I visited a heavyweight robot-combat team. They want one radio-controlled fighting robot with a lifting arm, built to order; one a year is all we would make. They win by getting under an opponent and tipping him over. We supply the running chassis. The team makes its own deck armour and skirts, and needs threaded fixing points along the top.

- The class limit is 100 kg. The armour takes 30 kg, which leaves us 70 kg.
- Bare, with the arm down, it must fit their crate: 750 mm wide, 1,350 mm long and 140 mm high.
- The lifter must start a whole 100 kg opponent off the floor. It must raise the edge of one by at least 400 mm within 4 s. He must not be tilted off as it rises, nor dropped if the power fails.
- It must get under a body that clears the floor by 5 mm. Its own front must pass floor joints that stand up 2 mm.
- In fighting trim it must push with 800 N, reach 4 m/s, and still drive with one wheel knocked out.
- Bouts last three minutes, indoors on a steel floor, with hard ramming, on one charge.
- The supply is 24 V from two of the team's sealed batteries: 12 V, 16 Ah, 190 x 169 x 76 mm, 6.1 kg each. They must lift out from above without the frame being opened.
- Event rules: everything stops when the radio signal is lost, and a main switch must be reachable from the deck.

The team can pay about 30,000 euros for the chassis, bought parts included. We build it in our own small machine shop with one fitter. A single robot can't carry tooling beyond drill jigs and a simple mould, and the shop does not work magnesium.

**Design reasoning**

**An arm that lifts without tilting**

1. *Linkage.* An opponent weighs 981 N. A plain arm hinged 400 mm behind him needs 392 N m, but must turn about 90° to rise 400 mm and tips him onto our deck. Hinged at the rear, 1,050 mm behind him, it tilts only 22° but needs 1,030 N m. I choose a parallelogram: two front links and one rear link, 533.4 mm between pivots, swinging 84°. The arm keeps its attitude and rises 533.4 x (sin 89.75° - sin 5.75°) = 480 mm. The load's torque at the start is 981 x 0.531 = 521 N m, wherever he sits on the scoop. Arm and links add an estimated 52 N m and pivot friction up to 78, so 651 N m in all.

2. *Two actuators.* Each pushes a 69 mm crank on one torsion shaft. The starting lever is 63.8 mm, so they give 2 x 5,340 x 0.0638 = 682 N m. The load's lever then shrinks faster than the cranks', so the start is the worst place. A single actuator of this size would need a 122 mm lever. With the shaft 40.5 mm above the floor, its pin would stand at about 162 mm with the arm down, outside the crate.

3. *Screw and motor.* A 12 x 4 ball screw at 90% efficiency needs 5,340 x 0.004 / (2π x 0.9) = 3.8 N m. Gears of 22:52 and 17:35 bring that to 0.78 N m at the motor, about 0.82 with their losses; 270 W at 3,000 rpm gives 0.86. A self-locking trapezoidal screw at 35% would need a motor 2.6 times as strong. The ball screw runs back, so each motor has a spring-applied brake.

4. *Torsion shaft.* At the 6,230 N peak a crank puts 6,230 x 0.069 = 430 N m into its 17.4 mm square: 430,000 / (0.208 x 17.4³), roughly 400 MPa. Shaft and cranks are therefore hardened 42CrMo4. Merely tempered, it yields in shear near 750 x 0.58 = 435 MPa at this size, before the notch at the square's shoulder is counted; the hardness it needs has still to be worked out.

5. *Arm and rear link.* With 981 N on the scoop's edge, 751 mm ahead of the upper pivot, the arm carries 737 N m. The rear link holds this at a 45.4 mm lever: 16.2 kN. The arm is a channel, 82.55 x 50.8 x 4.76 mm. At its pin holes the stress is 737,000 / 5,960 + 16,200 / 679 = 148 MPa, against 275 for grade 2 titanium. Steel would make it 6.2 kg instead of 3.6. Aluminium would be lighter still, but opponents' saws reach this piece.

6. *Where the thrust goes.* Trunnions pass it into 9.53 mm walls of 7075 that run forward to the shaft's bearings, so push and reaction meet in the walls. A brace on each side ties the outer wall to the drive tube.

**Getting under a 5 mm gap**

7. The scoop is 6.35 mm grade 2 titanium, sloping at 27° and bevelled from below. The top of its edge lies 4.4 mm above the floor, its lowest point 3.0 mm. It is bent cold at an inside radius of 20 mm, just over three thicknesses. With the load on the edge, its 172 mm wide root sees 981 x 178 / (172 x 6.35² / 6) = 151 MPa. Teeth 0.5 mm high cross scoop and tongue every 10 mm, with ramps for an opponent who comes up and steps against one who slides down. On the tongue, at 34°, a step must turn his push by 34° + 5.7° for the ramp - 16.7° for friction = 23°, so it catches an edge rounded to 0.5 / (1 - cos 23°) = 6.3 mm or less. At the scoop's first tooth the stress is 981 x 140 / (276 x 5.85² / 6) = 87 MPa. The tongue is too weak alone. It bears on the tip bar and on the rear end of the scoop's slot, 130 mm apart, and a whole opponent 98 mm ahead of the bar, where it is 39 mm wide, puts 981 x 98 x 32 / 130 = 23,700 N mm into it: up to 23,700 / (39 x 2.54² / 6) = 560 MPa at a tooth, against 275. An aluminium wedge screwed to the scoop must fill the gap beneath it and carry him; it has still to be drawn.

8. With the arm down, the tip bar lies against seats in the shaft walls, so a ram passes into the frame and mostly spares the pivots.

**Six driven wheels in two tubes**

9. *Ratio.* Pushing 800 N on 101.6 mm wheels takes 20.3 N m a side. The motor gives 4.4 N m at 110 A, so at 92% efficiency the ratio must be at least 5.0; 4 m/s from 5,500 rpm allows 7.3 at most. A single chain stage from 9 teeth would need a 45-tooth wheel, 137 mm across. Two stages, 9:23 and 9:21, give 5.96 and fit a 76.2 mm tube with windows in its floor.

10. *Wheels.* With four wheels, losing one drops a corner. I use three a side, each with its own countershaft and chain; the countershafts are linked one to one. One wheel may take a whole side's torque, 6.4 N m at the motor's current limit: 6.4 x 23/9 / 0.0139 = 1.2 kN in its #35 chain, which breaks near 8 kN.

11. *Housing.* Each side is a stock 6061 square tube with 6.35 mm walls. Each countershaft's two bearing seats are reamed through both walls at once. Separate plates would have to be aligned by the fitter, which costs hours. Sills raise the tubes 15.9 mm above the base; without them the middle wheels would strike the tubes' top walls.

12. *Chains.* They are endless. Whole numbers of links set the centres, so there are no tensioners. The inner wheel spacers are acetal rollers; the lower run of the long chain rests on the middle wheel's when it sags.

**A cheap, flat frame**

13. Base, bulkheads and channel walls are flat 6061 plate, the upright ones with threads in their edges, because the price rules out pocketed billets. Magnesium would save about 2.4 kg in the base alone, but the shop does not work it.

**Power, stops and cables**

14. The batteries lie flat in the rear bays, in series, with a 350 A fuse in their link. A key-operated switch ends just under the deck. One two-channel controller drives the wheels, limited to 160 A each; another drives the lift. Loss of signal stops both and closes the brakes. Cables cross under the arm and pass the walls in grommets.

15. Two inductive switches watch a crank's edges 5 mm of rod before each stop. From there the lift brakes and creeps.

**Making**

- Plates, links and cranks: laser cut, then drilled in jigs. Sharp outside corners cost nothing; threads go in from the edges.
- Scoop and tongue: laser cut, the scoop's slope 8 mm long; teeth milled and left sharp, then bent.
- Tubes, sills and arm: sawn from bought sections and milled.
- Corner walls, brackets and arm blocks: milled.
- Shafts, pins, hubs and sprockets: turned. Actuator gears: hobbed, hardened and ground in the bore.
- Tyres: nitrile, moulded on the hubs in a simple mould.
- Bought: motors, controllers, chains, bearings, ball screws, bushes.

**Assembly and service**

1. Screw the lift's walls to the base with the shaft turning freely. Drill and ream their dowel holes through both pieces, mark them and part them.
2. Build the actuators, then thread links, brackets, cranks and walls onto the shaft. Add actuators, arm and rear link.
3. Build each side: bulkheads and motor on the tube, then sprockets and wheels with their chains, shafts, bearings, channel wall.
4. Set lift and sides on the dowelled base and screw them from below.
5. Fit electrics, foam and batteries. With the wheels on level blocks, mark the scoop's edge to height; take the scoop off, trim and bevel it, and screw it back. Test with the wheels raised.

A drive motor comes out only after its channel wall. A worn chain is renewed by drawing its shafts.

**Check against the brief**

- Mass, 70 kg: expected miss. 70 kg is the budget; the pieces add up to an estimated 77, to be weighed. The chassis must lose 7 kg by windows in its plates, thinner tubes and hollowed hubs; savings and strength have to be worked out.
- Crate: met, at 666 x 1,210 x 121 mm. The tip screws are the highest point.
- Starting 100 kg: 682 N m against an estimated 651; to be tested.
- Rise: met, 480 mm, and 407 with a lower stop. Time: 88 mm at 41 mm/s is 2.1 s, plus about 0.6 s of creeping; to be tested under load.
- Not tilting him off: the scoop's slope stays 27°, so an opponent lifted whole is not tilted. To stay on that slope takes a grip of 0.51, or 0.67 on the tongue that covers its middle at 34°, and smooth metal gives about 0.3, so both have teeth that let him up but not down. Whether they hold him is to be tested. Holding without power: brakes fitted, to be tested.
- 5 mm gap and 2 mm joints: met as drawn. Half a degree of bend moves the edge 1.6 mm, so the slope is cut 8 mm long, enough for a whole degree (3.1 / sin 27° = 6.9), and trimmed to height at assembly. To be tested.
- Push: the drive gives 950 N. 800 N needs a grip of 0.82 at 100 kg; to be tested.
- Speed: 4.9 m/s unloaded; to be tested.
- One wheel lost: met if the wheel comes off or its own chain breaks. A wheel that jams stops its whole side, and so does a broken motor chain. Shear pins must free a jammed wheel's sprocket below the motor's 35 N m (6.4 x 5.96 x 0.92), yet hold when one sound wheel carries its whole side. Driving must therefore be limited to 110 A, or 24 N m (4.4 x 5.96 x 0.92), with 160 A only on the driver's command to break the pins; their size has to be worked out and tried in ramming.
- Three minutes: full push draws 11 Ah, and these batteries give well under 16 Ah at that rate. To be tested. Half is usual, or 8 / 220 x 60 = 2.2 minutes of unbroken full push; a bout as the team drives it must average under 160 A (8 / 3 x 60).
- Hard ramming: to be tested.
- Batteries: met, each 190 x 169 mm in a bay 199 x 170 mm, open above; undo the terminals and strap, then lift.
- Signal loss: controllers and brakes are chosen for it, to be tested. Main switch: met, through a hole in the armour.
- Armour fixings: met, 49 M4 threads in each tube and more in the walls. The armour needs openings over the clevises, which rise about 16 mm above the deck. The capacitor's leads run under the capacitor, clear of it.
- Price: not costed, so the 30,000 euros stay open; bought parts, material and hours must be priced before release. Stock tube, flat plates and catalogue drives serve it; the titanium channel is a special order.

One weak spot must go: a whole opponent tips the bare chassis beyond about 390 mm of lift and could fall on someone. At 407 mm he stands 0.39 m ahead of the front axles: 100 x 0.39 = 39 kg m, against about 35 from the bare chassis; at 480 mm it balances only 52 kg. The lift must end at 407 mm, with the upper limit switch 5 mm of rod before the new stop. Creeping there needs 10 A a motor, since a whole opponent takes 8.7. The stop itself has to be worked out, and so has what holds the arm there, where its links no longer stand nearly upright. Until then test loads are raised no higher than 407 mm, with 30 kg of ballast screwed down over the batteries, 0.8 m behind those axles, which adds 24. The balance with the armour has to be worked out when the team has drawn it and the 7 kg are off.

Weak spots I accept: it does not right itself. Pieces reamed together are not interchangeable. The ball screws I do not accept yet: at the 6,230 N peak they work near their static rating, before any shock from ramming. Their margin must be worked out from the supplier's rating before release, and a larger screw fitted if it falls short.

The model that follows has neither the 7 kg saving nor the shear pins nor the lower stop nor the tongue's wedge yet. All four hold up its release, and so do the balance with the armour, the torsion shaft's hardness, the ball screws' margin and the price.

design.py (build123d, millimetres) builds the pieces and their assembly, and ends with product, the parts list, where each made piece names the folder of its shop programs. Its other words: bodies: what moves as one, the first standing still; joins: how the copies of a body hold; joints: a tree, each at 0 in the pose drawn; stops: copies that meet at the end of a range; loops: pins that close a linkage; couples: gears, screws, belts and cables; rolls: how it runs on the floor; cables: drawn only; order: each copy with the way it comes from, and how far; show: about six seconds of the product at work; along: threaded on before the wire is fixed; yearly: how many are made in a year; spec: the ratings, loads, sizes and flows of such a product; drives: what moves each axis; tools: tool points with their payload; tolerances: datums, sizes and fits that matter, by piece. Part 1 of 4:

FILE: design.py
"""The heavyweight combat robot, without its deck armour and skirts. Its front is toward +y."""

import math
from collections import namedtuple

from build123d import *


# ---------------------------------------------------------------- materials
ALU, ALU_HARD, STEEL = "aluminium 6061-T6", "aluminium 7075-T6", "alloy steel 42CrMo4"
MAGNESIUM = ALU
TITANIUM = "titanium grade 2"
CRANK_STEEL = STEEL

THREAD = {3: 0.5, 4: 0.7, 5: 0.8, 6: 1.0, 8: 1.0, 10: 1.0, 16: 1.5, 20: 1.0}  # pitches; M8 and larger are fine
# Every thread, those of the rods too, is set with threadlocker
CLEAR = {3: 3.4, 4: 4.5, 5: 5.5, 6: 6.6}
SINK = 2.24  # ISO 10642 head, in diameters
EDGE_THREAD = 14  # depth of the tapped holes in a plate's edge
LEAD_IN, BORE_LEAD = 0.4, 0.3  # chamfers of turned corners and of reamed mouths
EDGE_BREAK = 0.3  # open cut edges are broken so much: on the mill where a piece is over 300 long, else by tumbling
END_PLAY = 0.4  # between turned spacers and the cut or extruded walls beside them
DOWEL_D, DOWEL_L, SILL_DOWEL_L, DOWEL_DEPTH, DOWEL_FIT = 5, 12, 26, 8, 0.02  # ISO 8734, pressed into the base and sliding in what stands on it
# The dowels of the lift and of the nose block share a shear load, so all stay round: at a trial assembly, with the screws tight and the shaft turning freely,
# each is drilled and reamed through both pieces to its press size; the pair is then marked and parted, and the sliding seat opened with a floating reamer

# ---------------------------------------------------------------- frame
CLEARANCE, BASE_T, SILL = 12.7, 4.76, 15.875  # heights under the tubes
TUBE, TUBE_WALL = 76.2, 6.35
FLOOR = CLEARANCE + BASE_T
TUBE_Z = FLOOR + SILL
DECK = TUBE_Z + TUBE
BAY_X = 254
TUBE_X = BAY_X + TUBE / 2
TUBE_IN = TUBE / 2 - TUBE_WALL
TUBE_ENDS, TOP_ENDS, EAR_Z, EAR_FLAT = (-466, 561), (-444.5, 501.65), (70, 62), 6
PORT_D, PORT_PITCH, PORTS, PORT_U = 50.8, 57.15, 14, -4.76  # u runs outward from a tube's middle
OUTER_ROW_U, INNER_ROW_U = 28.6, -28.6
END_HOLES = ((-409, 5), (462, 8))  # y, diameter
WINDOW_U, WINDOW_R = (-21, TUBE_IN), 6.5  # wheel and chain windows in the tube's floor, flush with its outer wall
ACCESS_D = 13  # driver holes in the outer wall
SILL_U, SILL_ENDS = -28.1, (-441, 500)  # rear and front ends
SILL_SCREWS, SILL_DOWELS = [-380 + 120 * k for k in range(8)], (-350, 400)
SILL_SLOT = (DOWEL_D + 0.04, 8)  # the rear dowel places sill and tube; the front one only aligns them, in a slot of this width and length
BASE_REAR, BASE_CORNER, BASE_NOSE = SILL_ENDS[0], (250, 577), (155, 590)

WALL_T = 7.94
CHANNEL_X, JOG_X, JOG_Y, CHANNEL_REAR = 47, 62.5, -56, -438  # inner faces of the arm's recess, where it widens and where it ends
FRONT_BULKHEAD_Y, BULKHEAD_Y, REAR_BULKHEAD_Y = 47, (-118, -209), (-403, -432)
TIE_Z, REAR_TIE_Z = (47, 80), (72, 94)  # screws into the bulkheads' ends
FOOT_X, TOP_X = (110, 200), (125, 155, 185, 215)  # screws from the base; holes for the armour
CHANNEL_FEET, JOG_FEET, REST_FEET, REST_DOWELS = (-375, -270, -165, -80), (-51, 47), (-28, 28), (-12, 12)
CHANNEL_TOPS = (-360, -300, -240, -160, -90)
GROMMET_HOLE, WIDE_HOLE, GROMMET_WALL, GROMMET_LIP = 16, 20, 1.5, 2
LOW_WAY, HIGH_WAY = 29, 94  # heights at which cables pass the walls
BATTERY_WAY, MOTOR_WAY, FRONT_WAY, SERIES_WAY, CROSS_WAY = 65, 92, 240, -223.3, 232
JOG_WAYS, PLUG_WAYS = (-36, -14, 8, 30), (186, 236)

# ---------------------------------------------------------------- drive
WHEEL_D, WHEEL_W, HUB_D, TYRE_EDGE = 101.6, 35, 76.2, 4
AXLE_Z = WHEEL_D / 2
AXLE_D, SPACER_D, ROLLER_D = 12, 15.5, 20  # the inner spacer turns freely, and carries the lower run of the long chain as a roller
CHAIN_PITCH, CHAIN_BUSH, CHAIN_GAP, CHAIN_W, CHAIN_H, CHAIN_WAIST = 9.525, 5.08, 4.78, 10.4, 9, 6.8  # ANSI #35
CHAIN_SLACK = 0.4  # of a new chain; the centres are machined to it, and a worn chain is renewed
TOOTH_W, TOOTH_SEAT = 4.3, 2.6
SMALL_TEETH, LARGE_TEETH, WHEEL_TEETH = 9, 23, 21  # 5.96 to 1
SQUARE, SQUARE_R, SQUARE_LEAD, JOURNAL_D, SHIM_T = 9.525, 0.6, 1.2, 8, 0.3  # countershafts
SLOT, SLOT_SHORT, SPROCKET_HUB = 15.3, 6.1, 17  # four places on each countershaft
OUTER_LANE = 2 * SLOT - SLOT_SHORT
INNER_LANE = SLOT - SLOT_SHORT
BOSS_D, SPIGOT_D, SPROCKET_CIRCLE = 50, 30, 41  # the sprocket's seat on a wheel
HUB_END = OUTER_LANE + TOOTH_W / 2
SHAFT_BEARING, WHEEL_BEARING = (8, 22, 7, 12.5), (12, 24, 6, 15.8)  # F608 and 6901: bore, outside, width, inner ring
FLANGE_D, FLANGE_T, FLANGE_SEAT = 25, 1.5, 25.3  # each F608 is pressed in until its flange meets the floor of a counterbore
BEARING_GRIP = 0.01  # of an outer ring in its aluminium seat
KEEPER_OFF = 3.5  # a keeper screw's axis from the rim that its head overlaps
MOTOR_Y, MOTOR_Z, MOTOR_D, MOTOR_L, MOTOR_BELLS = -163.5, 69.85, 76.2, 183, (8, 30)
MOTOR_PILOT, MOTOR_CIRCLE, MOTOR_SHAFT, KEY, PINION_HUB = 34, 50.8, 10, 3, 15
FIRST_Z, COUNTER_Z = 62, 80  # heights of the countershafts
# Endless chains: from, to, teeth on each, links, lane, height of the far shaft, its way along y
CHAINS = {
    "Motor chain": ("motor", "rear shaft", SMALL_TEETH, LARGE_TEETH, 48, -INNER_LANE, FIRST_Z, -1),
    "Rear chain": ("rear shaft", "rear wheel", SMALL_TEETH, WHEEL_TEETH, 40, OUTER_LANE, AXLE_Z, -1),
    "Short link chain": ("rear shaft", "middle shaft", SMALL_TEETH, SMALL_TEETH, 60, INNER_LANE, COUNTER_Z, 1),
    "Middle chain": ("middle shaft", "middle wheel", SMALL_TEETH, WHEEL_TEETH, 36, OUTER_LANE, AXLE_Z, 1),
    "Long link chain": ("middle shaft", "front shaft", SMALL_TEETH, SMALL_TEETH, 114, -OUTER_LANE, COUNTER_Z, 1),
    "Front chain": ("front shaft", "front wheel", SMALL_TEETH, WHEEL_TEETH, 36, OUTER_LANE, AXLE_Z, 1),
}
SHAFTS, WHEELS = ("rear shaft", "middle shaft", "front shaft"), ("rear wheel", "middle wheel", "front wheel")
SMALL_SPROCKETS = [("rear shaft", INNER_LANE), ("rear shaft", OUTER_LANE), ("middle shaft", -OUTER_LANE), ("middle shaft", INNER_LANE),
                   ("middle shaft", OUTER_LANE), ("front shaft", -OUTER_LANE), ("front shaft", OUTER_LANE)]
SPROCKET_SPACERS = [("rear shaft", -OUTER_LANE), ("middle shaft", -INNER_LANE), ("front shaft", -INNER_LANE), ("front shaft", INNER_LANE)]

# ---------------------------------------------------------------- four-bar lift
SHAFT_Y, SHAFT_Z = 508, 40.5
LINK, LINK_REST, SWING = 533.4, 5.75, 84
LINK_RUN, LINK_RISE = LINK * math.cos(math.radians(LINK_REST)), LINK * math.sin(math.radians(LINK_REST))
UPPER = (SHAFT_Y - LINK_RUN, SHAFT_Z + LINK_RISE)
REAR = (-406.4, UPPER[1] - 7)
ANCHOR = (REAR[0] + LINK_RUN, REAR[1] - LINK_RISE)
LINK_X, LINK_T, LINK_HUB_R, LINK_EYE_R, LINK_SQUARE = 42.5, 15.88, 22.2, 15.5, 22.2
LINK_CORNER, LINK_LAND, LINK_SHOULDER = 2, 29, 11  # corners of the square in the link and on the shaft; the top corner stands back from the scoop
LINK_WINDOWS = (((-55, 43, 20), (-150, 48, 17)), ((-205, 49, 15), (-290, 51, 12)), ((-335, 52, 10.5), (-420, 53, 7.5)))
REAR_LINK_T, REAR_LINK_R, REAR_PLAY = 19.05, 14.3, 0.6  # the play on each side takes the rolled plate's 0.8 of tolerance
PIN_D, PIN_BUSH, RUN = 16, 18, 0.04  # pivots and their running play
PIN_NECK, PIN_GROOVE = 14.4, 5.6  # a set screw's tip stands in a groove of each pin
RING_D, RING_NECK, RING_T, RING_GROOVE, RING_LAND = 20.5, 15.2, 1, 1.1, 1.6  # DIN 471, 16 x 1: a ring outside each front link
SHAFT_D, SHAFT_JOURNAL, SHAFT_BUSH, SHAFT_BUSH_L, CRANK_SQUARE, CRANK_CORNER = 31.75, 22, 25, 10, 17.4, 2
CRANK_ROOT, CRANK_MOUTH = 0.762, 0.8  # each crank's square meets its shoulder in a 0.03 inch radius, which a chamfer at both mouths of the crank clears
CRANK, CRANK_REST, CRANK_T, CRANK_HUB_R, CRANK_EYE_R = 69, 28, 12.7, 19, 11.5
CRANK_PIN, CRANK_PIN_UP = ((SHAFT_Y - CRANK * math.sin(math.radians(a)), SHAFT_Z + CRANK * math.cos(math.radians(a))) for a in (CRANK_REST, CRANK_REST - SWING))
CLEVIS_PIN_D, CRANK_BUSH, TRUNNION_D, TRUNNION_BUSH = 10, 12, 12, 14
# The crank's back edge comes over the low limit switch, and its front edge over the high one, 5 mm of rod before each stop.
SENSOR_R, CRANK_EDGES, TRIPS = 24, (129.5, 29), (4.5, SWING - 7.5)  # radius, the edges' angles on the crank, the lift's angles
SENSOR_GAP, SENSOR_SLOT, SENSOR_SET, SENSOR_NUT = 1, 8.4, 6, 4  # slots set each switch by 6 degrees either way
ARM_W, ARM_H, ARM_T, ARM_ENDS = 82.55, 50.8, 4.76, (-437, 514)
ARM_IN, WEB_Z = ARM_W / 2 - ARM_T - 0.2, DECK - ARM_T
FORK_SCREWS = [(s * 16, y) for y in (-381, -393.7, -419.1) for s in (-1, 1)]
FORK_ENDS, FORK_SLOT_END, FORK_Z, BLOCK_Z, BLOCK_L, SET_X = (-436, -372), -428, 72, 77, 28, 26
NOSE_X, NOSE_SCREW_Y, NOSE_ENDS, NOSE_Z, NOSE_FLOOR = 30.2, 486, (430, 550), 68, 76
NOSE_PIN_D, NOSE_PIN_L, NOSE_PIN_Y, NOSE_PIN_Z = 10, 18, (457, 474), 88  # four dowels lead a ram from the nose block into the arm's legs
HEEL_X, HEEL_Y = (-19, -6.5, 6.5, 19), 533  # screws from below clamp the scoop between nose block and tip bar
ANCHOR_FEET, ANCHOR_DOWELS, ANCHOR_ENDS, ANCHOR_R = (-62, -32, 30, 58, 86), (-47, 44, 72), (-72, 96), 18
PLATE_T, PLATE_Y, PLATE_X, PLATE_SLOT = 3.42, (90, 198, 280), (86, 100), (72, 262, 17, 4.5)
PLATE_SCREWS = [(s * 25.4, y) for y in (115, 240) for s in (-1, 1)]  # from below
PATCH, PATCH_RIBS = (-18, 132, 40, 64), 4
BAR_Y, BAR_Z, BAR, BAR_FLAT, BAR_L, BAR_D = 538, 103.3, 22.225, 172, 296, 19.05
FINGER_X, FINGER_T, FINGER_R, FINGER_TAIL = 109, 6.35, 13.5, 33
SCOOP_Y, TONGUE_Y = NOSE_ENDS[1], 551.4  # where the bends begin: the scoop's at the end of its shelf
SCOOP_T, SCOOP_R, SCOOP_ANGLE, SCOOP_L, SCOOP_W, SCOOP_CORNER = 6.35, 20, 27, 187, 276, 48  # thickness, inside radius and slope
EDGE_LAND, EDGE_RELIEF = 0.8, 4  # the scoop's edge is bevelled from below, nearly level with the floor; its slope is cut 8 longer and trimmed at assembly
BARB, BARB_RUN, BARBS = 0.5, 5, range(30, 171, 10)  # teeth across scoop and tongue, left sharp: height, length of the ramp, places along the slope
TONGUE_T, TONGUE_R, TONGUE_ANGLE, TONGUE_L, TONGUE_W = 3.04, 10, 33.9, 188.3, (70, 17)  # thickness, inside radius and slope
TONGUE_SLOT = ((131, 16.5), (174, 10))  # along the slope, half width: the tongue's end lies in this slot, under the scoop's face
SHELF_Z = BAR_Z - BAR / 2 - SCOOP_T

# ---------------------------------------------------------------- walls that carry the lift
LIFT_T, SHAFT_WALL_X, SHAFT_WALL_ENDS = 9.53, 130.2, (186, 550)
SEAT_Y, SEAT_R = BAR_Y - BAR_D / 2, 6.5  # the stowed tip bar lies against the back of its seats; it leaves them forward as it rises
PIN_WAY = 10.5  # the clevis pin goes in through the shaft wall
LAP_END, LAP_Y, LAP_Z, LAP_WASHER = 221, 211, (32, 63, 94), 1.6
TRUNNION_WALL_X, WALL_REAR = SHAFT_WALL_X + 2 * LIFT_T, 88
RAIL_X, RAIL_TOP, RAIL_TIES = 77.8, 80, (58, 72)
# A brace ahead of each foam block leads the lift's load from the shaft wall into the drive tube.
BRACE_Y, BRACE_TOP, BRACE_FEET, BRACE_WALL_Z, BRACE_TUBE_Z, BRACE_WAY = 459, 85, (190, 235), (36, 66), (64, 78), (170, 52)
BRACKET_X, BRACKET_Y, BRACKET_W, BRACKET_LOW = 63.5, (447, 508, 537), 25.4, 66
SHAFT_WALL_FEET, TRUNNION_WALL_FEET, RAIL_FEET, BRACKET_FEET = (265, 350, 435, 480, 543), (100, 140, 180), (100, 160, 290, 410), (470, 529)
SHAFT_WALL_DOWELS, TRUNNION_WALL_DOWELS, RAIL_DOWELS, BRACKET_DOWELS = (300, 494), (120, 160), (130, 350), (456, 485)

# ---------------------------------------------------------------- actuators: z runs along the rod from the trunnions, x outboard
ACTUATOR_X, TRUNNION = 111.1, (111, 65)
EYE_Z = math.dist(TRUNNION, CRANK_PIN)
PITCH_UP = math.atan2(CRANK_PIN[1] - TRUNNION[1], CRANK_PIN[0] - TRUNNION[0])
LEAD, THRUST, PEAK_THRUST = 4, 5340, 6230
TRAVEL = math.dist(TRUNNION, CRANK_PIN_UP) - EYE_Z  # from the tip bar on its seats to the ball nut at the nose bush
FAST, SLOW, GEAR_W, BACKLASH = (1.25, 22, 52), (1.5, 17, 35), 6, 0.1  # module, pinion, wheel
CLUSTER_X = SLOW[0] * (SLOW[1] + SLOW[2]) / 2
LIFT_MOTOR_X = CLUSTER_X + FAST[0] * (FAST[1] + FAST[2]) / 2
CASE_FACE, CASE_L, CASE_WALL, CASE_H, CASE_END, CASE_R, COVER_T = -30, 20.6, 6.35, 76.2, 31.75, 6.35, 3.04
CASE_REAR = CASE_FACE - CASE_L
COVER_SCREWS = [(x, s * 32) for x in (-25, LIFT_MOTOR_X + 25) for s in (-1, 1)]
CASE_TAPS = (0, 102)  # tapped holes in the top and bottom of the gear case
SLOW_Z, FAST_Z, CLUSTER_HUB, NEEDLE = -43.2, -49.8, 21, (8, 12, 10)  # rear faces of the gears; HK0810
CLUSTER_GRIP, CLUSTER_BORE = 0.025, 11.99  # the wheel's grip closes the hub's bore by 0.01 at most, so it stays within the needle bearing's N6
HOUSING_D, HOUSING_STEP, HOUSING_FRONT, HOUSING_NECK = 44.45, 29, 77, 34.9
HOUSING_PILOT, HOUSING_CIRCLE, HOUSING_FLAT, TUBE_SEAT_Z = 27, 36.5, 20.2, 47
THRUST_Z, PULL_Z, SCREW_NEEDLE = 10, -17, (10, 14, 10)  # shoulders for the screw's push and pull, and the HK1010 between them
THRUST_D, THRUST_RACE, THRUST_W, SCREW_NUT = 24, 2.75, 7.5, (10, 16, 8.4, 3)  # AXK1024 between two LS1024; the lock nut's thread, flats, height and collar
THRUST_COLLAR = (19, 6)  # backs the race, against the shoulder of the screw's journal
GEAR_SEAT = PULL_Z - THRUST_W - sum(SCREW_NUT[2:]) - 0.3
SLEEVE_D, SLEEVE_WALL, NOSE_FRONT, NOSE_FLANGE = 28.575, 1.3, 329, 7
ROD_D, ROD_THREAD, NUT_Z, NUT_D, SCREW_D, SCREW_END, NOSE_SEAT = 22.225, 16, (181, 205), 25.5, 12, 305, 26.3
NUT_THREAD, NUT_NOSE, NUT_TAPPED, CLEVIS_STUD, ROD_TAPPED = 20, 10, 12, 21, 23  # the catalogue nut is 25.5 x 34 with an M20 x 1 nose
CLEVIS_Z, CLEVIS_SLOT, CLEVIS_THROAT, CLEVIS_NOSE = NOSE_FRONT + 0.9, 13.2, 22, 13
LIFT_MOTOR_D, LIFT_MOTOR_L, LIFT_MOTOR_BELLS, LIFT_PILOT, LIFT_CIRCLE, LIFT_RPM = 63.5, 122, (16, 30), 22, 40, 3000

# ---------------------------------------------------------------- electrics
BATTERY, BATTERY_X, BATTERY_Y, POST_X = (190, 169, 76), 154.5, -314, 78
WELL, POST_L, BOOT, FUSE = (34, 12, 24), 14, (20, 23), (22, 25)  # each M6 post stands in a well, open above, under an insulating cap or the fuse
PAD, PAD_T, PAD_Y = (184, 44), 10, (-372, -254)
STOP, STOP_T, STOP_SCREWS = (80, 40), 15.88, (-28, 28)  # on the bulkhead, before the battery's centre of mass
STRAP_Y, STRAP_W, STRAP_T, CHARGE_SOCKET = -306, 22, 1.5, (46, 10, 9)
BRIDGE, BRIDGE_T, BRIDGE_FEET = (56, 9), 12.7, (-20, 20)  # the strap passes under two bridges inside the bay
BRIDGE_X = (BATTERY[0] - BRIDGE_T) / 2
CONTROLLER, CONTROLLER_AT = (160, 90, 48), (-170, -63)
CONTROLLER_FEET = [(sx * 68, sy * 33) for sx in (-1, 1) for sy in (-1, 1)]
LOW_STUDS, TOP_STUDS, PLUS_COVER = (65, 30, -15), ((42, 34), (-2, 31)), (47, -36, 50, 14, 13)  # right motor, minus and lift outlet; left motor; cover of the plus terminal
CAPACITOR_OUTLET = (68, 37)
SWITCH, SWITCH_AT, SWITCH_KEY = (26, 44, 85), (-70, -84), (16, 6.5, 6)  # its socket for a hexagon key ends just under the deck, and its terminals are shrouded
LIFT_CONTROLLER, LIFT_CONTROLLER_AT = (70, 56, 46), (197, 312)
UNIT_FEET = (-14, 14)
CAPACITOR, CAPACITOR_AT = (35, 56), (-106, 88)
BOARD, BOARD_AT, BOARD_SPACER = (76, 70, 1.6), (197, 395), 6
SOCKETS = {"supply": (-16, -29), "left brake": (8, -29), "right brake": (20, -29), "command": (32, -8), "radio": (-32, -8), "low limit": (-11, 28), "high limit": (11, 28)}
BOARD_HOLES = [(sx * 33, sy * 30) for sx in (-1, 1) for sy in (-1, 1)]
FOAM, FOAM_X, FOAM_Y, FOAM_WALL, FOAM_ROOM = (112, 212, 82), 197, 346, 11, 68
FOAM_PANEL = (10, -17, 84, 170, 2)
RADIO = {"Power lamp": (5, 87, 83, 16), "Receiver": (-7, 49, 57, 40), "Gyro": (-2, -5, 46, 47), "Receiver battery": (2, -71, 86, 45)}
RADIO_H, RADIO_R, RADIO_SQUEEZE = 20, 6, 2
PLUGS, PLUG = ((194, -5, -20), (165, -45, -50)), (44, 18, 14)
SADDLE, SADDLE_WAY, SADDLE_X = (10, 43, 13.5), (34, 11.5), 16  # they hold the cables down beside the rear link


# ================================================================ geometry helpers
def polar(radius, degrees, centre=(0, 0)):
    return centre[0] + radius * math.cos(math.radians(degrees)), centre[1] + radius * math.sin(math.radians(degrees))


def outline(*corners):
    """A face inside a taut band laid anticlockwise round circles (x, y, r); a negative r is hollow, none is a sharp corner."""
    corners = [(*c, 0)[:3] for c in corners]
    runs = []
    for a, b in zip(corners, corners[1:] + corners[:1]):
        out = math.degrees(math.atan2(b[1] - a[1], b[0] - a[0]) - math.asin((b[2] - a[2]) / math.dist(a[:2], b[:2]))) - 90
        runs.append((polar(a[2], out, a), polar(b[2], out, b), out))
    edges = []
    for before, c, after in zip(runs[-1:] + runs, corners, runs):
        if c[2]:
            turn = (after[2] - before[2]) % 360 - 360 * (c[2] < 0)
            edges.append(Edge.make_three_point_arc(before[1], polar(c[2], before[2] + turn / 2, c), after[0]))
        edges.append(Edge.make_line(*after[:2]))
    return Face(Wire(edges))


def oblong(x0, x1, y0, y1, r=0):
    return outline((x0 + r, y0 + r, r), (x1 - r, y0 + r, r), (x1 - r, y1 - r, r), (x0 + r, y1 - r, r))


def centred(x, y, w, h, r=0):
    return oblong(x - w / 2, x + w / 2, y - h / 2, y + h / 2, r)


def both_halves(*right):
    """An outline that is symmetric about x = 0, from its right half."""
    return outline(*right, *[(-c[0], *c[1:]) for c in reversed(right)])


def disc(d, x=0, y=0):
    return Face(Wire.make_circle(d / 2, Plane((x, y, 0))))


def rise(face, z0, z1, mode=Mode.ADD, plane=Plane.XY):
    """Extrudes a sketch from z0 to z1 along the plane's normal."""
    extrude(plane.offset(z0) * face, z1 - z0, dir=plane.z_dir, mode=mode)


def steps(start, *lands, bore=False, edge=LEAD_IN):
    """The (r, z) line of a turned outside or bore, from lands (diameter, end), with each proud corner chamfered."""
    way, line = (1 if bore else -1), []
    for k, (d, end) in enumerate(lands):
        for z, other, along in ((start, k - 1, 1), (end, k + 1, -1)):
            step = way * (lands[other][0] - d) / 2 if 0 <= other < len(lands) else 9
            c = min(edge, step / 2)
            line += [(d / 2 + way * c, z), (d / 2, z + along * c)][::along] if c > 0.05 else [(d / 2, z)]
        start = end
    return line


Turned = namedtuple("Turned", "outside inside", defaults=[None])


def half_section(shape):
    inside = shape.inside or [(0, shape.outside[0][1]), (0, shape.outside[-1][1])]
    return Face(Wire.make_polygon([(r, 0, z) for r, z in shape.outside + inside[::-1]]))


def ring(d, bore, z0, z1, edge=0.3):
    return Turned(steps(z0, (d, z1), edge=edge), steps(z0, (bore, z1), bore=True, edge=edge))


def turned(shape):
    with BuildPart() as piece:
        revolve(half_section(shape), Axis.Z)
    return piece.part


# kind: drill, ream and tap go through; blind is tapped and seat is reamed to its depth; sunk is a countersunk clearance hole for screw d;
# lead is the chamfer at the far mouth of a reamed hole
Bore = namedtuple("Bore", "kind at along d depth")
UP, DOWN, RIGHT, LEFT, AHEAD, BACK = (0, 0, 1), (0, 0, -1), (1, 0, 0), (-1, 0, 0), (0, 1, 0), (0, -1, 0)


def core_of(bore):
    """Diameter and full depth of the drilled hole under a blind thread or seat."""
    if bore.kind == "seat":
        return round(bore.d - 0.2, 1), bore.depth + 0.5
    return round(bore.d - THREAD[bore.d], 1), bore.depth + 2.5 * THREAD[bore.d]


def drill(bores):
    cutters = []
    for b in bores:
        line = [(b.d / 2, 0), (b.d / 2, b.depth), (0, b.depth)]
        if b.kind == "sunk":
            line = [(SINK * b.d / 2, 0), (CLEAR[b.d] / 2, (SINK * b.d - CLEAR[b.d]) / 2), (CLEAR[b.d] / 2, b.depth), (0, b.depth)]
        if b.kind in ("blind", "seat"):
            d, depth = core_of(b)
            line[2:] = [(d / 2, b.depth), (d / 2, depth), (0, depth + 0.3 * d)]
        if b.kind in ("ream", "seat", "lead"):
            line[:1] = [(b.d / 2 + BORE_LEAD, 0), (b.d / 2, BORE_LEAD)]
        section = Face(Wire.make_polygon([(0, 0, 0), *((r, 0, z) for r, z in line)]))
        cutters.append(Plane(b.at, z_dir=b.along) * Solid.revolve(section, 360, Axis.Z))
    if cutters:
        add(cutters, mode=Mode.SUBTRACT)


# A flat piece: its outline, thickness, drilled holes and cut windows.
Plate = namedtuple("Plate", "face t bores windows", defaults=[(), ()])


def plate(flat):
    with BuildPart() as piece:
        rise(flat.face, 0, flat.t)
        for window in flat.windows:
            rise(window, 0, flat.t, Mode.SUBTRACT)
        drill(flat.bores)
    return piece.part


def through(kind, d, t, spots):
    return [Bore(kind, (x, y, t), DOWN, d, t) for x, y in spots]


def feet(t, places, d=5, floor=FLOOR):
    return [Bore("blind", (x, floor, t / 2), AHEAD, d, EDGE_THREAD) for x in places]


def dowel_seat(at, along):
    return Bore("seat", at, along, DOWEL_D + DOWEL_FIT, DOWEL_DEPTH)


def dowels(t, places, floor=FLOOR):
    return [dowel_seat((x, floor, t / 2), AHEAD) for x in places]


def dowel_slot(x, lead=0):
    """The slot for a sill's front dowel, along y; with lead, the rim of its chamfer."""
    width, length = SILL_SLOT
    return outline(*((x, SILL_DOWELS[1] + s * (length - width) / 2, width / 2 + lead) for s in (-1, 1)))


def cut_dowel_slot(x, z0, z1, mouths):
    """mouths: the height of each chamfered mouth, and the way in from there."""
    rise(dowel_slot(x), z0, z1, Mode.SUBTRACT)
    for z, way in mouths:
        loft([Pos(0, 0, z) * dowel_slot(x, BORE_LEAD), Pos(0, 0, z + way * BORE_LEAD) * dowel_slot(x)], ruled=True, mode=Mode.SUBTRACT)


def tops(t, places):
    return [Bore("blind", (x, DECK, t / 2), BACK, 4, 8) for x in places]


def ends(t, x, along, heights):
    return [Bore("blind", (x, z, t / 2), along, 5, EDGE_THREAD) for z in heights]


# ================================================================ chains and sprockets
def pitch_radius(teeth):
    return CHAIN_PITCH / 2 / math.sin(math.pi / teeth)


def chain_spans(n1, n2, distance):
    """The lean of the straights, and the links on the first sprocket, on a straight and on the second sprocket."""
    lean = math.degrees(math.asin((pitch_radius(n2) - pitch_radius(n1)) / distance))
    return lean, n1 * (180 - 2 * lean) / 360, (distance * math.cos(math.radians(lean)) + CHAIN_SLACK / 2) / CHAIN_PITCH, n2 * (180 + 2 * lean) / 360


def lay_chains():
    """Each shaft's (y, z) and the angle of a tooth gap on it, and each chain's pins: whole links set the distances."""
    centres, phases, pins = {"motor": (MOTOR_Y, MOTOR_Z)}, {"motor": 0}, {}
    for name, (first, second, n1, n2, links, _, z, way) in CHAINS.items():
        distance = links * CHAIN_PITCH / 2
        for _ in range(30):
            lean, wrap1, straight, wrap2 = chain_spans(n1, n2, distance)
            distance += (links - wrap1 - wrap2 - 2 * straight) * CHAIN_PITCH / 2
        dz = z - centres[first][1]
        far = (way * math.sqrt(distance**2 - dz**2), dz)
        centres[second] = (centres[first][0] + far[0], z)
        heading = math.degrees(math.atan2(far[1], far[0]))
        top, bottom, r1, r2 = heading + 90 + lean, heading - 90 - lean, pitch_radius(n1), pitch_radius(n2)
        offset, pins[name] = (phases[first] - top) * n1 / 360 % 1, []
        for t in (offset + k for k in range(links)):
            if t < wrap1:
                spot = Vector(polar(r1, top + t * 360 / n1))
            elif (t := t - wrap1) < straight:
                spot = Vector(polar(r1, bottom)) * (1 - t / straight) + Vector(polar(r2, bottom, far)) * (t / straight)
            elif (t := t - straight) < wrap2:
                phases[second] = bottom + t * 360 / n2
                spot = Vector(polar(r2, phases[second], far))
            else:
                spot = Vector(polar(r2, top, far)) * (1 - (t - wrap2) / straight) + Vector(polar(r1, top)) * ((t - wrap2) / straight)
            pins[name].append(spot)
    return centres, phases, pins


CENTRE, PHASE, CHAIN_PINS = lay_chains()


def make_chain(name):
    pins, rims = CHAIN_PINS[name], []
    for side in (1, -1):
        def beside(spot, a, b, width):
            return spot + (b - a).normalized().cross(Vector(0, 0, side)) * (width / 2)
        rims.append(Wire([Edge.make_three_point_arc(beside((a + b) / 2, a, b, CHAIN_WAIST), beside(b, a, c, CHAIN_H), beside((b + c) / 2, b, c, CHAIN_WAIST))
                          for a, b, c in zip(pins[-1:] + pins, pins, pins[1:] + pins[:1])]))
    with BuildPart() as chain:
        rise(Face(rims[0], rims[1:]), CHAIN_GAP / 2, CHAIN_W / 2)
        mirror(about=Plane.XY)
        with Locations(*pins):
            Cylinder(CHAIN_BUSH / 2, CHAIN_GAP)
    return chain.part


def tooth_star(teeth):
    """Seats for the chain's bushes, and flanks struck from the next seat; the turned blank tops the teeth."""
    r, half, flank = pitch_radius(teeth), 180 / teeth, CHAIN_PITCH - TOOTH_SEAT
    swing = math.degrees(math.acos(CHAIN_PITCH / 2 / flank))
    edges = []
    for k in range(teeth):
        a = 2 * half * k
        seat, following, chord = polar(r, a), polar(r, a + 2 * half), a + half + 90
        edges.append(Edge.make_three_point_arc(polar(TOOTH_SEAT, a - half - 90, seat), polar(r - TOOTH_SEAT, a), polar(TOOTH_SEAT, chord, seat)))
        edges.append(Edge.make_three_point_arc(*(polar(flank, chord + 180 + swing * f, following) for f in (0, 0.5, 1))))
        edges.append(Edge.make_three_point_arc(*(polar(flank, chord - swing * f, seat) for f in (1, 0.5, 0))))
    return Face(Wire(edges))


def toothed_rim(teeth):
    tip = round(CHAIN_PITCH * (0.6 + 1 / math.tan(math.pi / teeth)), 1) / 2
    return [(tip - 3, -TOOTH_W / 2), (tip, 0.8 - TOOTH_W / 2), (tip, TOOTH_W / 2 - 0.8), (tip - 3, TOOTH_W / 2)]


def hubbed(teeth, hub, end):
    return steps(-SLOT_SHORT, (hub, 0))[:2] + [(hub / 2, -TOOTH_W / 2), *toothed_rim(teeth), (hub / 2, TOOTH_W / 2)] + steps(0, (hub, end))[2:]


SLOT_LONG = INNER_LANE - 0.05
SQUARE_BORE = SQUARE + 0.08
SMALL_SPROCKET = Turned(hubbed(SMALL_TEETH, SPROCKET_HUB, SLOT_LONG), steps(-SLOT_SHORT, (9.5, SLOT_LONG), bore=True, edge=0.8))
LARGE_SPROCKET = Turned(hubbed(LARGE_TEETH, 25, SLOT_LONG), SMALL_SPROCKET.inside)
LARGE_SPROCKET_BORES = [Bore("drill", (*polar(21.5, 60 * k), TOOTH_W / 2), DOWN, 12, TOOTH_W) for k in range(6)]
MOTOR_PINION = Turned(hubbed(SMALL_TEETH, SPROCKET_HUB, PINION_HUB), steps(-SLOT_SHORT, (MOTOR_SHAFT, PINION_HUB), bore=True))
PINION_SET = Bore("tap", (0, SPROCKET_HUB / 2, PINION_HUB - 5), BACK, 3, SPROCKET_HUB / 2 - 2)
KEYWAY_TO = MOTOR_SHAFT / 2 + 1.4  # DIN 6885, 3 x 3
SPROCKET_SCREWS = [polar(SPROCKET_CIRCLE / 2, 45 + 90 * k) for k in range(4)]
WHEEL_SPROCKET = Turned(toothed_rim(WHEEL_TEETH), steps(-TOOTH_W / 2, (SPIGOT_D, TOOTH_W / 2), bore=True))
WHEEL_SPROCKET_BORES = [Bore("sunk", (*p, TOOTH_W / 2), DOWN, 4, TOOTH_W) for p in SPROCKET_SCREWS]
SPROCKET_SPACER = ring(SPROCKET_HUB, 13.1, -SLOT_SHORT, SLOT_LONG)


def sprocket(blank, teeth, bores=(), broached=None):
    with BuildPart() as piece:
        revolve(half_section(blank), Axis.Z)
        rise(Face(disc(4 * pitch_radius(teeth)).outer_wire(), [tooth_star(teeth).outer_wire()]), -TOOTH_W, TOOTH_W, Mode.SUBTRACT)
        drill(bores)
        if broached:
            rise(broached, -SLOT, 2 * SLOT, Mode.SUBTRACT)
    return piece.part


def make_small_sprocket():
    return sprocket(SMALL_SPROCKET, SMALL_TEETH, broached=centred(0, 0, SQUARE_BORE, SQUARE_BORE))


def make_large_sprocket():
    return sprocket(LARGE_SPROCKET, LARGE_TEETH, LARGE_SPROCKET_BORES, centred(0, 0, SQUARE_BORE, SQUARE_BORE))


def make_motor_pinion():
    return sprocket(MOTOR_PINION, SMALL_TEETH, [PINION_SET], oblong(0, KEYWAY_TO, -KEY / 2, KEY / 2))


def make_wheel_sprocket():
    return sprocket(WHEEL_SPROCKET, WHEEL_TEETH, WHEEL_SPROCKET_BORES)


def make_sprocket_spacer():
    return turned(SPROCKET_SPACER)


# A cone at each end of the square leads it into the sprockets.
SQUARE_CONE = steps(-2 * SLOT, (math.sqrt(2) * SQUARE, 2 * SLOT), edge=SQUARE_LEAD)
COUNTERSHAFT = Turned(steps(-TUBE / 2, (JOURNAL_D + 0.005, -2 * SLOT))[:2] + [((JOURNAL_D + 0.005) / 2, -2 * SLOT), *SQUARE_CONE, ((JOURNAL_D + 0.005) / 2, 2 * SLOT)]
                      + steps(2 * SLOT, (JOURNAL_D + 0.005, TUBE / 2))[2:])


def make_countershaft():
    with BuildPart() as shaft:
        revolve(half_section(COUNTERSHAFT), Axis.Z)
        rise(centred(0, 0, SQUARE, SQUARE, SQUARE_R), -TUBE, TUBE, Mode.INTERSECT)
    return shaft.part


# ================================================================ wheels
BEARING_Z = (-WHEEL_W / 2, HUB_END - WHEEL_BEARING[2])
HUB = Turned(steps(-WHEEL_W / 2, (HUB_D, WHEEL_W / 2), (BOSS_D, HUB_END - TOOTH_W), (SPIGOT_D - 0.04, HUB_END)),
             steps(-WHEEL_W / 2, (WHEEL_BEARING[1] - BEARING_GRIP, BEARING_Z[0] + WHEEL_BEARING[2]), (20, BEARING_Z[1]), (WHEEL_BEARING[1] - BEARING_GRIP, HUB_END), bore=True))
HUB_BORES = [Bore("blind", (*p, HUB_END - TOOTH_W), DOWN, 4, 10) for p in SPROCKET_SCREWS]
AXLE = Turned(steps(-TUBE / 2, (AXLE_D - 0.02, TUBE / 2)))
BEARING_SLEEVE = ring(SPACER_D, AXLE_D + 0.1, BEARING_Z[0] + WHEEL_BEARING[2], BEARING_Z[1])
INNER_SPACER = Turned(steps(END_PLAY - TUBE_IN, (ROLLER_D, -WHEEL_W / 2 - 1.2), (SPACER_D, -WHEEL_W / 2), edge=0.3), ring(SPACER_D, AXLE_D + 0.1, END_PLAY - TUBE_IN, -WHEEL_W / 2).inside)
OUTER_SPACER = ring(SPACER_D, AXLE_D + 0.1, HUB_END, TUBE_IN - END_PLAY)


def make_wheel_hub():
    with BuildPart() as hub:
        revolve(half_section(HUB), Axis.Z)
        drill(HUB_BORES)
    return hub.part


def make_tyre():
    with BuildPart() as tyre:
        Cylinder(WHEEL_D / 2, WHEEL_W - 2 * LEAD_IN)
        fillet(tyre.edges().filter_by(GeomType.CIRCLE), TYRE_EDGE)
        Hole(HUB_D / 2)
    return tyre.part


def make_axle():
    return turned(AXLE)


def make_bearing_sleeve():
    return turned(BEARING_SLEEVE)


def make_inner_spacer():
    return turned(INNER_SPACER)


def make_outer_spacer():
    return turned(OUTER_SPACER)


# ================================================================ frame; walls are drawn flat, with heights from the ground
PORT_Y = [(k - (PORTS - 1) / 2) * PORT_PITCH for k in range(PORTS)]
TIES = [(y, z) for y in (FRONT_BULKHEAD_Y, *BULKHEAD_Y) for z in TIE_Z] + [(y, z) for y in REAR_BULKHEAD_Y for z in REAR_TIE_Z]
FLUSH_TIES, WALL_TIES = TIES[:len(TIE_Z)], TIES[len(TIE_Z):]  # the heads beside the long chain are countersunk
BRACE_TIES = [(BRACE_Y, z) for z in BRACE_TUBE_Z]
MOTOR_SCREWS = [polar(MOTOR_CIRCLE / 2, 45 + 90 * k, CENTRE["motor"]) for k in range(4)]
BEARING_KEEPERS = [polar(FLANGE_D / 2 + KEEPER_OFF, a, CENTRE[n]) for n in SHAFTS for a in (0, 180)]
KEEPERS = BEARING_KEEPERS + [polar(AXLE_D / 2 + KEEPER_OFF, 0, CENTRE[n]) for n in WHEELS]
FLANGE_U, BEARING_SEAT = TUBE / 2 - FLANGE_T, SHAFT_BEARING[1] - BEARING_GRIP
WINDOWS = [oblong(*WINDOW_U, y0, y1, WINDOW_R) for y0, y1 in (
    (TUBE_ENDS[0] - 15, MOTOR_Y - 38), (CENTRE["middle wheel"][0] - 78, CENTRE["middle wheel"][0] + 55), (CENTRE["front wheel"][0] - 78, TUBE_ENDS[1] + 15))]
EARS = [((top, DECK - TUBE_WALL), (top + math.copysign(EAR_FLAT, top), DECK - TUBE_WALL), (end, z)) for top, end, z in zip(TOP_ENDS, TUBE_ENDS, EAR_Z)]
TUBE_TOP_BORES = ([Bore("tap", (OUTER_ROW_U, k * PORT_PITCH / 2, DECK), DOWN, 4, TUBE_WALL) for k in range(-15, 18)]
                  + [Bore("tap", (INNER_ROW_U, k * PORT_PITCH, DECK), DOWN, 4, TUBE_WALL) for k in range(-7, 9)]
                  + [Bore("drill", (PORT_U, y, DECK), DOWN, d, TUBE_WALL) for y, d in END_HOLES])
TUBE_FLOOR_BORES = [Bore("tap", (SILL_U, y, TUBE_Z), UP, 5, TUBE_WALL) for y in SILL_SCREWS] + [Bore("ream", (SILL_U, SILL_DOWELS[0], TUBE_Z), UP, DOWEL_D + DOWEL_FIT, TUBE_WALL)]
TUBE_OUTER_BORES = ([Bore("drill", (TUBE / 2, *p), LEFT, ACCESS_D, TUBE_WALL) for p in TIES + BRACE_TIES + MOTOR_SCREWS]
                    + [Bore("tap", (TUBE / 2, *p), LEFT, 5, TUBE_WALL) for p in KEEPERS]
                    + [Bore("ream", (FLANGE_U, *CENTRE[n]), LEFT, BEARING_SEAT, 2 * FLANGE_U) for n in SHAFTS]
                    + [Bore("ream", (TUBE / 2, *CENTRE[n]), LEFT, AXLE_D, TUBE) for n in WHEELS])
TUBE_INNER_BORES = ([Bore("drill", (-TUBE / 2, *p), RIGHT, CLEAR[5], TUBE_WALL) for p in WALL_TIES + BRACE_TIES + MOTOR_SCREWS]
                    + [Bore("tap", (-TUBE / 2, *p), RIGHT, 5, TUBE_WALL) for p in KEEPERS]
                    + [Bore("lead", (-FLANGE_U, *CENTRE[n]), RIGHT, BEARING_SEAT, 1) for n in SHAFTS])
TUBE_FLUSH_BORES = [Bore("sunk", (-TUBE_IN, *p), LEFT, 5, TUBE_WALL) for p in FLUSH_TIES]


def drive_tube(side):
    with BuildPart() as tube:
        with Locations((0, sum(TUBE_ENDS) / 2, TUBE_Z + TUBE / 2)):
            Box(TUBE, TUBE_ENDS[1] - TUBE_ENDS[0], TUBE)
            Box(2 * TUBE_IN, TUBE_ENDS[1] - TUBE_ENDS[0], 2 * TUBE_IN, mode=Mode.SUBTRACT)
        for top, knee, end in EARS:
            rise(outline(top, knee, end, (end[0], DECK), (top[0], DECK)), -TUBE, TUBE, Mode.SUBTRACT, Plane.YZ)
        with Locations(*[(PORT_U, y, DECK) for y in PORT_Y]):
            Hole(PORT_D / 2, TUBE_WALL)
        for window in WINDOWS:
            rise(window, TUBE_Z, TUBE_Z + TUBE_WALL, Mode.SUBTRACT)
        cut_dowel_slot(SILL_U, TUBE_Z, TUBE_Z + TUBE_WALL, [(TUBE_Z, 1)])
        rise(disc(MOTOR_PILOT, *CENTRE["motor"]), -TUBE / 2, -TUBE_IN, Mode.SUBTRACT, Plane.YZ)
        for shaft in SHAFTS:
            rise(disc(FLANGE_SEAT, *CENTRE[shaft]), FLANGE_U, TUBE / 2, Mode.SUBTRACT, Plane.YZ)
            rise(disc(FLANGE_SEAT, *CENTRE[shaft]), -TUBE / 2, -FLANGE_U, Mode.SUBTRACT, Plane.YZ)
        drill(TUBE_TOP_BORES + TUBE_FLOOR_BORES + TUBE_OUTER_BORES + TUBE_INNER_BORES + TUBE_FLUSH_BORES)
        if side < 0:
            mirror(about=Plane.YZ, mode=Mode.REPLACE)
    return tube.part


def make_left_tube():
    return drive_tube(-1)


def make_right_tube():
    return drive_tube(1)


SIDES = (-1, 1)
SIDE_FEET = ([(x, y) for y in (FRONT_BULKHEAD_Y, *BULKHEAD_Y, *REAR_BULKHEAD_Y) for x in FOOT_X]
             + [(CHANNEL_X + WALL_T / 2, y) for y in CHANNEL_FEET] + [(JOG_X + WALL_T / 2, y) for y in JOG_FEET])
LIFT_FEET = ([(SHAFT_WALL_X + LIFT_T / 2, y) for y in SHAFT_WALL_FEET] + [(TRUNNION_WALL_X + LIFT_T / 2, y) for y in TRUNNION_WALL_FEET]
             + [(RAIL_X + LIFT_T / 2, y) for y in RAIL_FEET] + [(BRACKET_X + WALL_T / 2, y) for y in BRACKET_FEET] + [(x, BRACE_Y) for x in BRACE_FEET])
ANCHOR_X = REAR_LINK_T / 2 + REAR_PLAY
ANCHOR_SET_X = ANCHOR_X + REAR_LINK_T / 2
FRAME_SPOTS = [(s * x, y) for s in SIDES for x, y in SIDE_FEET + LIFT_FEET] + [(x, REAR_BULKHEAD_Y[1]) for x in REST_FEET]
BRIDGE_SPOTS = [(s * BATTERY_X + e * BRIDGE_X, STRAP_Y) for s in SIDES for e in SIDES]
UNIT_SPOTS = ([(CONTROLLER_AT[0] + x, CONTROLLER_AT[1] + y) for x, y in CONTROLLER_FEET]
              + [(x, y + dy) for x, y in (SWITCH_AT, LIFT_CONTROLLER_AT) for dy in UNIT_FEET] + [(x, y + dy) for x, y in BRIDGE_SPOTS for dy in BRIDGE_FEET])
DOWEL_ROWS = ((SHAFT_WALL_X + LIFT_T / 2, SHAFT_WALL_DOWELS), (BRACKET_X + WALL_T / 2, BRACKET_DOWELS), (TRUNNION_WALL_X + LIFT_T / 2, TRUNNION_WALL_DOWELS),
              (RAIL_X + LIFT_T / 2, RAIL_DOWELS), (ANCHOR_SET_X, [ANCHOR[0] + y for y in ANCHOR_DOWELS]))
DOWEL_SPOTS = [(s * x, y) for s in SIDES for x, row in DOWEL_ROWS for y in row] + [(x, REAR_BULKHEAD_Y[1]) for x in REST_DOWELS]
SILL_DOWEL_SPOTS = [(s * (TUBE_X + SILL_U), y) for s in SIDES for y in SILL_DOWELS]
SILL_SPOTS = [(s * (TUBE_X + SILL_U), y) for s in SIDES for y in SILL_SCREWS]
ANCHOR_SPOTS = [(s * ANCHOR_SET_X, ANCHOR[0] + y) for s in SIDES for y in ANCHOR_FEET]
BOARD_SPOTS = [(BOARD_AT[0] + x, BOARD_AT[1] + y) for x, y in BOARD_HOLES]
STRAP_X = BATTERY[0] / 2 + STRAP_T / 2
SILL_DOWEL_BORES = through("ream", DOWEL_D - DOWEL_FIT, BASE_T, SILL_DOWEL_SPOTS)
DOWEL_BORES = [Bore("ream", (*p, 0), UP, DOWEL_D - DOWEL_FIT, BASE_T) for p in DOWEL_SPOTS]
BASE = Plate(both_halves((BAY_X + SILL, BASE_REAR), (BAY_X + SILL, SILL_ENDS[1]), (BASE_CORNER[0], SILL_ENDS[1] + 20), BASE_CORNER, BASE_NOSE), BASE_T,
             [Bore("sunk", (*p, 0), UP, 5, BASE_T) for p in FRAME_SPOTS + UNIT_SPOTS + SILL_SPOTS]
             + [Bore("sunk", (*p, 0), UP, 6, BASE_T) for p in ANCHOR_SPOTS] + [Bore("tap", (*p, 0), UP, 3, BASE_T) for p in BOARD_SPOTS]
             + SILL_DOWEL_BORES + DOWEL_BORES + [Bore("lead", (*p, BASE_T), DOWN, DOWEL_D - DOWEL_FIT, 1) for p in DOWEL_SPOTS])
SILL_BORES = (through("drill", CLEAR[5], SILL, [(0, y) for y in SILL_SCREWS]) + through("ream", DOWEL_D + DOWEL_FIT, SILL, [(0, SILL_DOWELS[0])])
              + [Bore("lead", (0, SILL_DOWELS[0], 0), UP, DOWEL_D + DOWEL_FIT, 1)])  # the left sill lies the other way up, so both mouths are chamfered
SILL_OFFSET = BAY_X + SILL / 2 - TUBE_X - SILL_U

def bulkhead(x0, ties, ways):
    return Plate(oblong(x0, BAY_X, FLOOR, DECK), WALL_T, feet(WALL_T, FOOT_X) + tops(WALL_T, TOP_X) + ends(WALL_T, x0, RIGHT, ties) + ends(WALL_T, BAY_X, LEFT, ties)
                 + through("drill", GROMMET_HOLE, WALL_T, ways))


CAPACITOR_SCREWS = [(CAPACITOR_AT[0] + dx, CAPACITOR_AT[1] - 25) for dx in UNIT_FEET]
STOP_Z = FLOOR + PAD_T + BATTERY[2] / 2
STOP_SPOTS = [(BATTERY_X + dx, STOP_Z) for dx in STOP_SCREWS]
BULKHEAD = bulkhead(CHANNEL_X + WALL_T, TIE_Z, [(BATTERY_WAY, HIGH_WAY), *((x, LOW_WAY) for x in PLUG_WAYS)])
BULKHEAD.bores.extend(through("drill", WIDE_HOLE, WALL_T, [(MOTOR_WAY, HIGH_WAY)]) + through("tap", 5, WALL_T, STOP_SPOTS))
REAR_BULKHEAD = bulkhead(CHANNEL_X + WALL_T, REAR_TIE_Z, [])
FRONT_BULKHEAD = bulkhead(JOG_X + WALL_T, TIE_Z, [(FRONT_WAY, LOW_WAY)])
FRONT_BULKHEAD.bores.extend(through("tap", 4, WALL_T, [(-x, z) for x, z in CAPACITOR_SCREWS]))
CHANNEL_WALL = Plate(oblong(CHANNEL_REAR, JOG_Y, FLOOR, DECK), WALL_T, feet(WALL_T, CHANNEL_FEET) + tops(WALL_T, CHANNEL_TOPS) + ends(WALL_T, JOG_Y, LEFT, TIE_Z)
                     + through("drill", CLEAR[5], WALL_T, TIES[2:]) + through("drill", GROMMET_HOLE, WALL_T, [(SERIES_WAY, LOW_WAY)]))
ARM_REST = Plate(oblong(0.2 - CHANNEL_X, CHANNEL_X - 0.2, FLOOR, DECK - ARM_H - 1), WALL_T, feet(WALL_T, REST_FEET) + dowels(WALL_T, REST_DOWELS))
SHAFT_AT = (SHAFT_Y, SHAFT_Z)
SENSOR_ANGLES = [edge + CRANK_REST - lift for edge, lift in zip(CRANK_EDGES, TRIPS)]
SENSOR_SPOTS = [polar(SENSOR_R, a, SHAFT_AT) for a in SENSOR_ANGLES]
SENSOR_SLOTS = [outline(*((*polar(SENSOR_R, a + s * SENSOR_SET, SHAFT_AT), SENSOR_SLOT / 2) for s in SIDES)) for a in SENSOR_ANGLES]
LAP_SPOTS = [(LAP_Y, z) for z in LAP_Z]
SEAT_Z = BAR_Z - BAR_D / 2
SHAFT_WALL = Plate(outline((SHAFT_WALL_ENDS[0], FLOOR), (SHAFT_WALL_ENDS[1], FLOOR), (SHAFT_WALL_ENDS[1], SEAT_Z), (SEAT_Y + SEAT_R, SEAT_Z + SEAT_R, -SEAT_R), (SEAT_Y, DECK), (SHAFT_WALL_ENDS[0], DECK)), LIFT_T,
                   feet(LIFT_T, SHAFT_WALL_FEET) + through("ream", PIN_BUSH, LIFT_T, [SHAFT_AT]) + through("tap", 6, LIFT_T, LAP_SPOTS) + through("drill", CLEAR[5], LIFT_T, [(BRACE_Y, z) for z in BRACE_WALL_Z])
                   + through("drill", GROMMET_HOLE, LIFT_T, [(CROSS_WAY, LOW_WAY)]) + through("drill", PIN_WAY, LIFT_T, [CRANK_PIN]) + dowels(LIFT_T, SHAFT_WALL_DOWELS),
                   [oblong(265, 340, 46, 92, 12), oblong(358, 433, 46, 92, 12), *SENSOR_SLOTS])  # windows
BRACE = Plate(oblong(SHAFT_WALL_X + LIFT_T, BAY_X, FLOOR, BRACE_TOP), LIFT_T, feet(LIFT_T, BRACE_FEET) + ends(LIFT_T, SHAFT_WALL_X + LIFT_T, RIGHT, BRACE_WALL_Z)
              + ends(LIFT_T, BAY_X, LEFT, BRACE_TUBE_Z) + through("drill", GROMMET_HOLE, LIFT_T, [BRACE_WAY]))
WALL_SPACER = Plate(oblong(SHAFT_WALL_ENDS[0], LAP_END, FLOOR, DECK), LIFT_T, through("drill", CLEAR[6], LIFT_T, LAP_SPOTS))
TRUNNION_WALL = Plate(oblong(WALL_REAR, LAP_END, FLOOR, DECK), LIFT_T,
                      feet(LIFT_T, TRUNNION_WALL_FEET) + dowels(LIFT_T, TRUNNION_WALL_DOWELS) + through("drill", CLEAR[6], LIFT_T, LAP_SPOTS) + through("ream", TRUNNION_BUSH, LIFT_T, [TRUNNION]))
INNER_RAIL = Plate(oblong(WALL_REAR, BRACKET_Y[0], FLOOR, RAIL_TOP), LIFT_T, feet(LIFT_T, RAIL_FEET) + dowels(LIFT_T, RAIL_DOWELS) + ends(LIFT_T, BRACKET_Y[0], LEFT, RAIL_TIES)
                   + through("ream", TRUNNION_BUSH, LIFT_T, [TRUNNION]) + through("drill", GROMMET_HOLE, LIFT_T, [(CROSS_WAY, LOW_WAY)]),
                   [oblong(y, y + 75, 44, 68, 10) for y in (150, 245, 340)])
ANCHOR_FLOOR = FLOOR - ANCHOR[1]
ANCHOR_LUG = Plate(outline(*((y, ANCHOR_FLOOR) for y in ANCHOR_ENDS), (ANCHOR_ENDS[1] - 5, 2, 5), (0, 0, ANCHOR_R), (ANCHOR_ENDS[0] + 5, 2, 5)), REAR_LINK_T,
                   feet(REAR_LINK_T, ANCHOR_FEET, 6, ANCHOR_FLOOR) + dowels(REAR_LINK_T, ANCHOR_DOWELS, ANCHOR_FLOOR)
                   + through("ream", PIN_D, REAR_LINK_T, [(0, 0)]) + [Bore("tap", (0, ANCHOR_R, REAR_LINK_T / 2), BACK, 5, ANCHOR_R - 4)])


def make_base_plate():
    return plate(BASE)


def make_sill():
    with BuildPart() as sill:
        rise(oblong(SILL_OFFSET - SILL / 2, SILL_OFFSET + SILL / 2, *SILL_ENDS), 0, SILL)
        cut_dowel_slot(0, 0, SILL, [(0, 1), (SILL, -1)])
        drill(SILL_BORES)
    return sill.part


def make_bulkhead():
    return plate(BULKHEAD)


def make_rear_bulkhead():
    return plate(REAR_BULKHEAD)


def make_front_bulkhead():
    return plate(FRONT_BULKHEAD)


def make_channel_wall():
    return plate(CHANNEL_WALL)


def make_arm_rest():
    return plate(ARM_REST)


def make_shaft_wall():
    return plate(SHAFT_WALL)


def make_brace():
    return plate(BRACE)


def make_wall_spacer():
    return plate(WALL_SPACER)


def make_trunnion_wall():
    return plate(TRUNNION_WALL)


def make_inner_rail():
    return plate(INNER_RAIL)


def make_anchor_lug():
    return plate(ANCHOR_LUG)


# Two L-shaped walls: the leg's side view, the x of its two faces, the x of the foot's tip, the foot's y, and holes.
Angle = namedtuple("Angle", "face leg tip foot bores")
JOG = Angle(oblong(JOG_Y, FRONT_BULKHEAD_Y + 8, FLOOR, DECK), (JOG_X, JOG_X + WALL_T), CHANNEL_X - 3, (JOG_Y, JOG_Y + WALL_T),
            [Bore("sunk", (JOG_X, FRONT_BULKHEAD_Y, z), RIGHT, 5, WALL_T) for z in TIE_Z] + [Bore("sunk", (CHANNEL_X + WALL_T / 2, JOG_Y + WALL_T, z), BACK, 5, WALL_T) for z in TIE_Z]
            + [Bore("drill", (JOG_X, y, LOW_WAY), RIGHT, GROMMET_HOLE, WALL_T) for y in JOG_WAYS] + [Bore("blind", (JOG_X + WALL_T / 2, y, FLOOR), UP, 5, EDGE_THREAD) for y in JOG_FEET])
BRACKET = Angle(outline((BRACKET_Y[0], FLOOR), (BRACKET_Y[2], FLOOR), (BRACKET_Y[2], BRACKET_LOW - 12), (BRACKET_Y[1] + 7, BRACKET_LOW + 20, -7), (BRACKET_Y[1], DECK), (BRACKET_Y[0], DECK)),
                (BRACKET_X, BRACKET_X + WALL_T), BRACKET_X + BRACKET_W, (BRACKET_Y[0], BRACKET_Y[0] + WALL_T),
                [Bore("ream", (BRACKET_X + WALL_T, *SHAFT_AT), LEFT, SHAFT_BUSH, WALL_T)] + [Bore("drill", (RAIL_X + LIFT_T / 2, BRACKET_Y[0] + WALL_T, z), BACK, CLEAR[5], WALL_T) for z in RAIL_TIES]
                + [Bore("blind", (BRACKET_X + WALL_T / 2, y, FLOOR), UP, 5, EDGE_THREAD) for y in BRACKET_FEET] + [dowel_seat((BRACKET_X + WALL_T / 2, y, FLOOR), UP) for y in BRACKET_DOWELS])


def angle_wall(wall, side):
    with BuildPart() as piece:
        rise(wall.face, *wall.leg, plane=Plane.YZ)
        rise(oblong(*wall.foot, FLOOR, DECK), min(wall.tip, wall.leg[0]), max(wall.tip, wall.leg[1]), plane=Plane.YZ)
        drill(wall.bores)
        if side < 0:
            mirror(about=Plane.YZ, mode=Mode.REPLACE)
    return piece.part


def make_left_jog():
    return angle_wall(JOG, -1)


def make_right_jog():
    return angle_wall(JOG, 1)


def make_left_bracket():
    return angle_wall(BRACKET, -1)


def make_right_bracket():
    return angle_wall(BRACKET, 1)


# ================================================================ lift linkage
LINK_END, CRANK_X, SHAFT_END = LINK_X + LINK_T, (ACTUATOR_X - CRANK_T / 2, ACTUATOR_X + CRANK_T / 2), SHAFT_WALL_X + LIFT_T
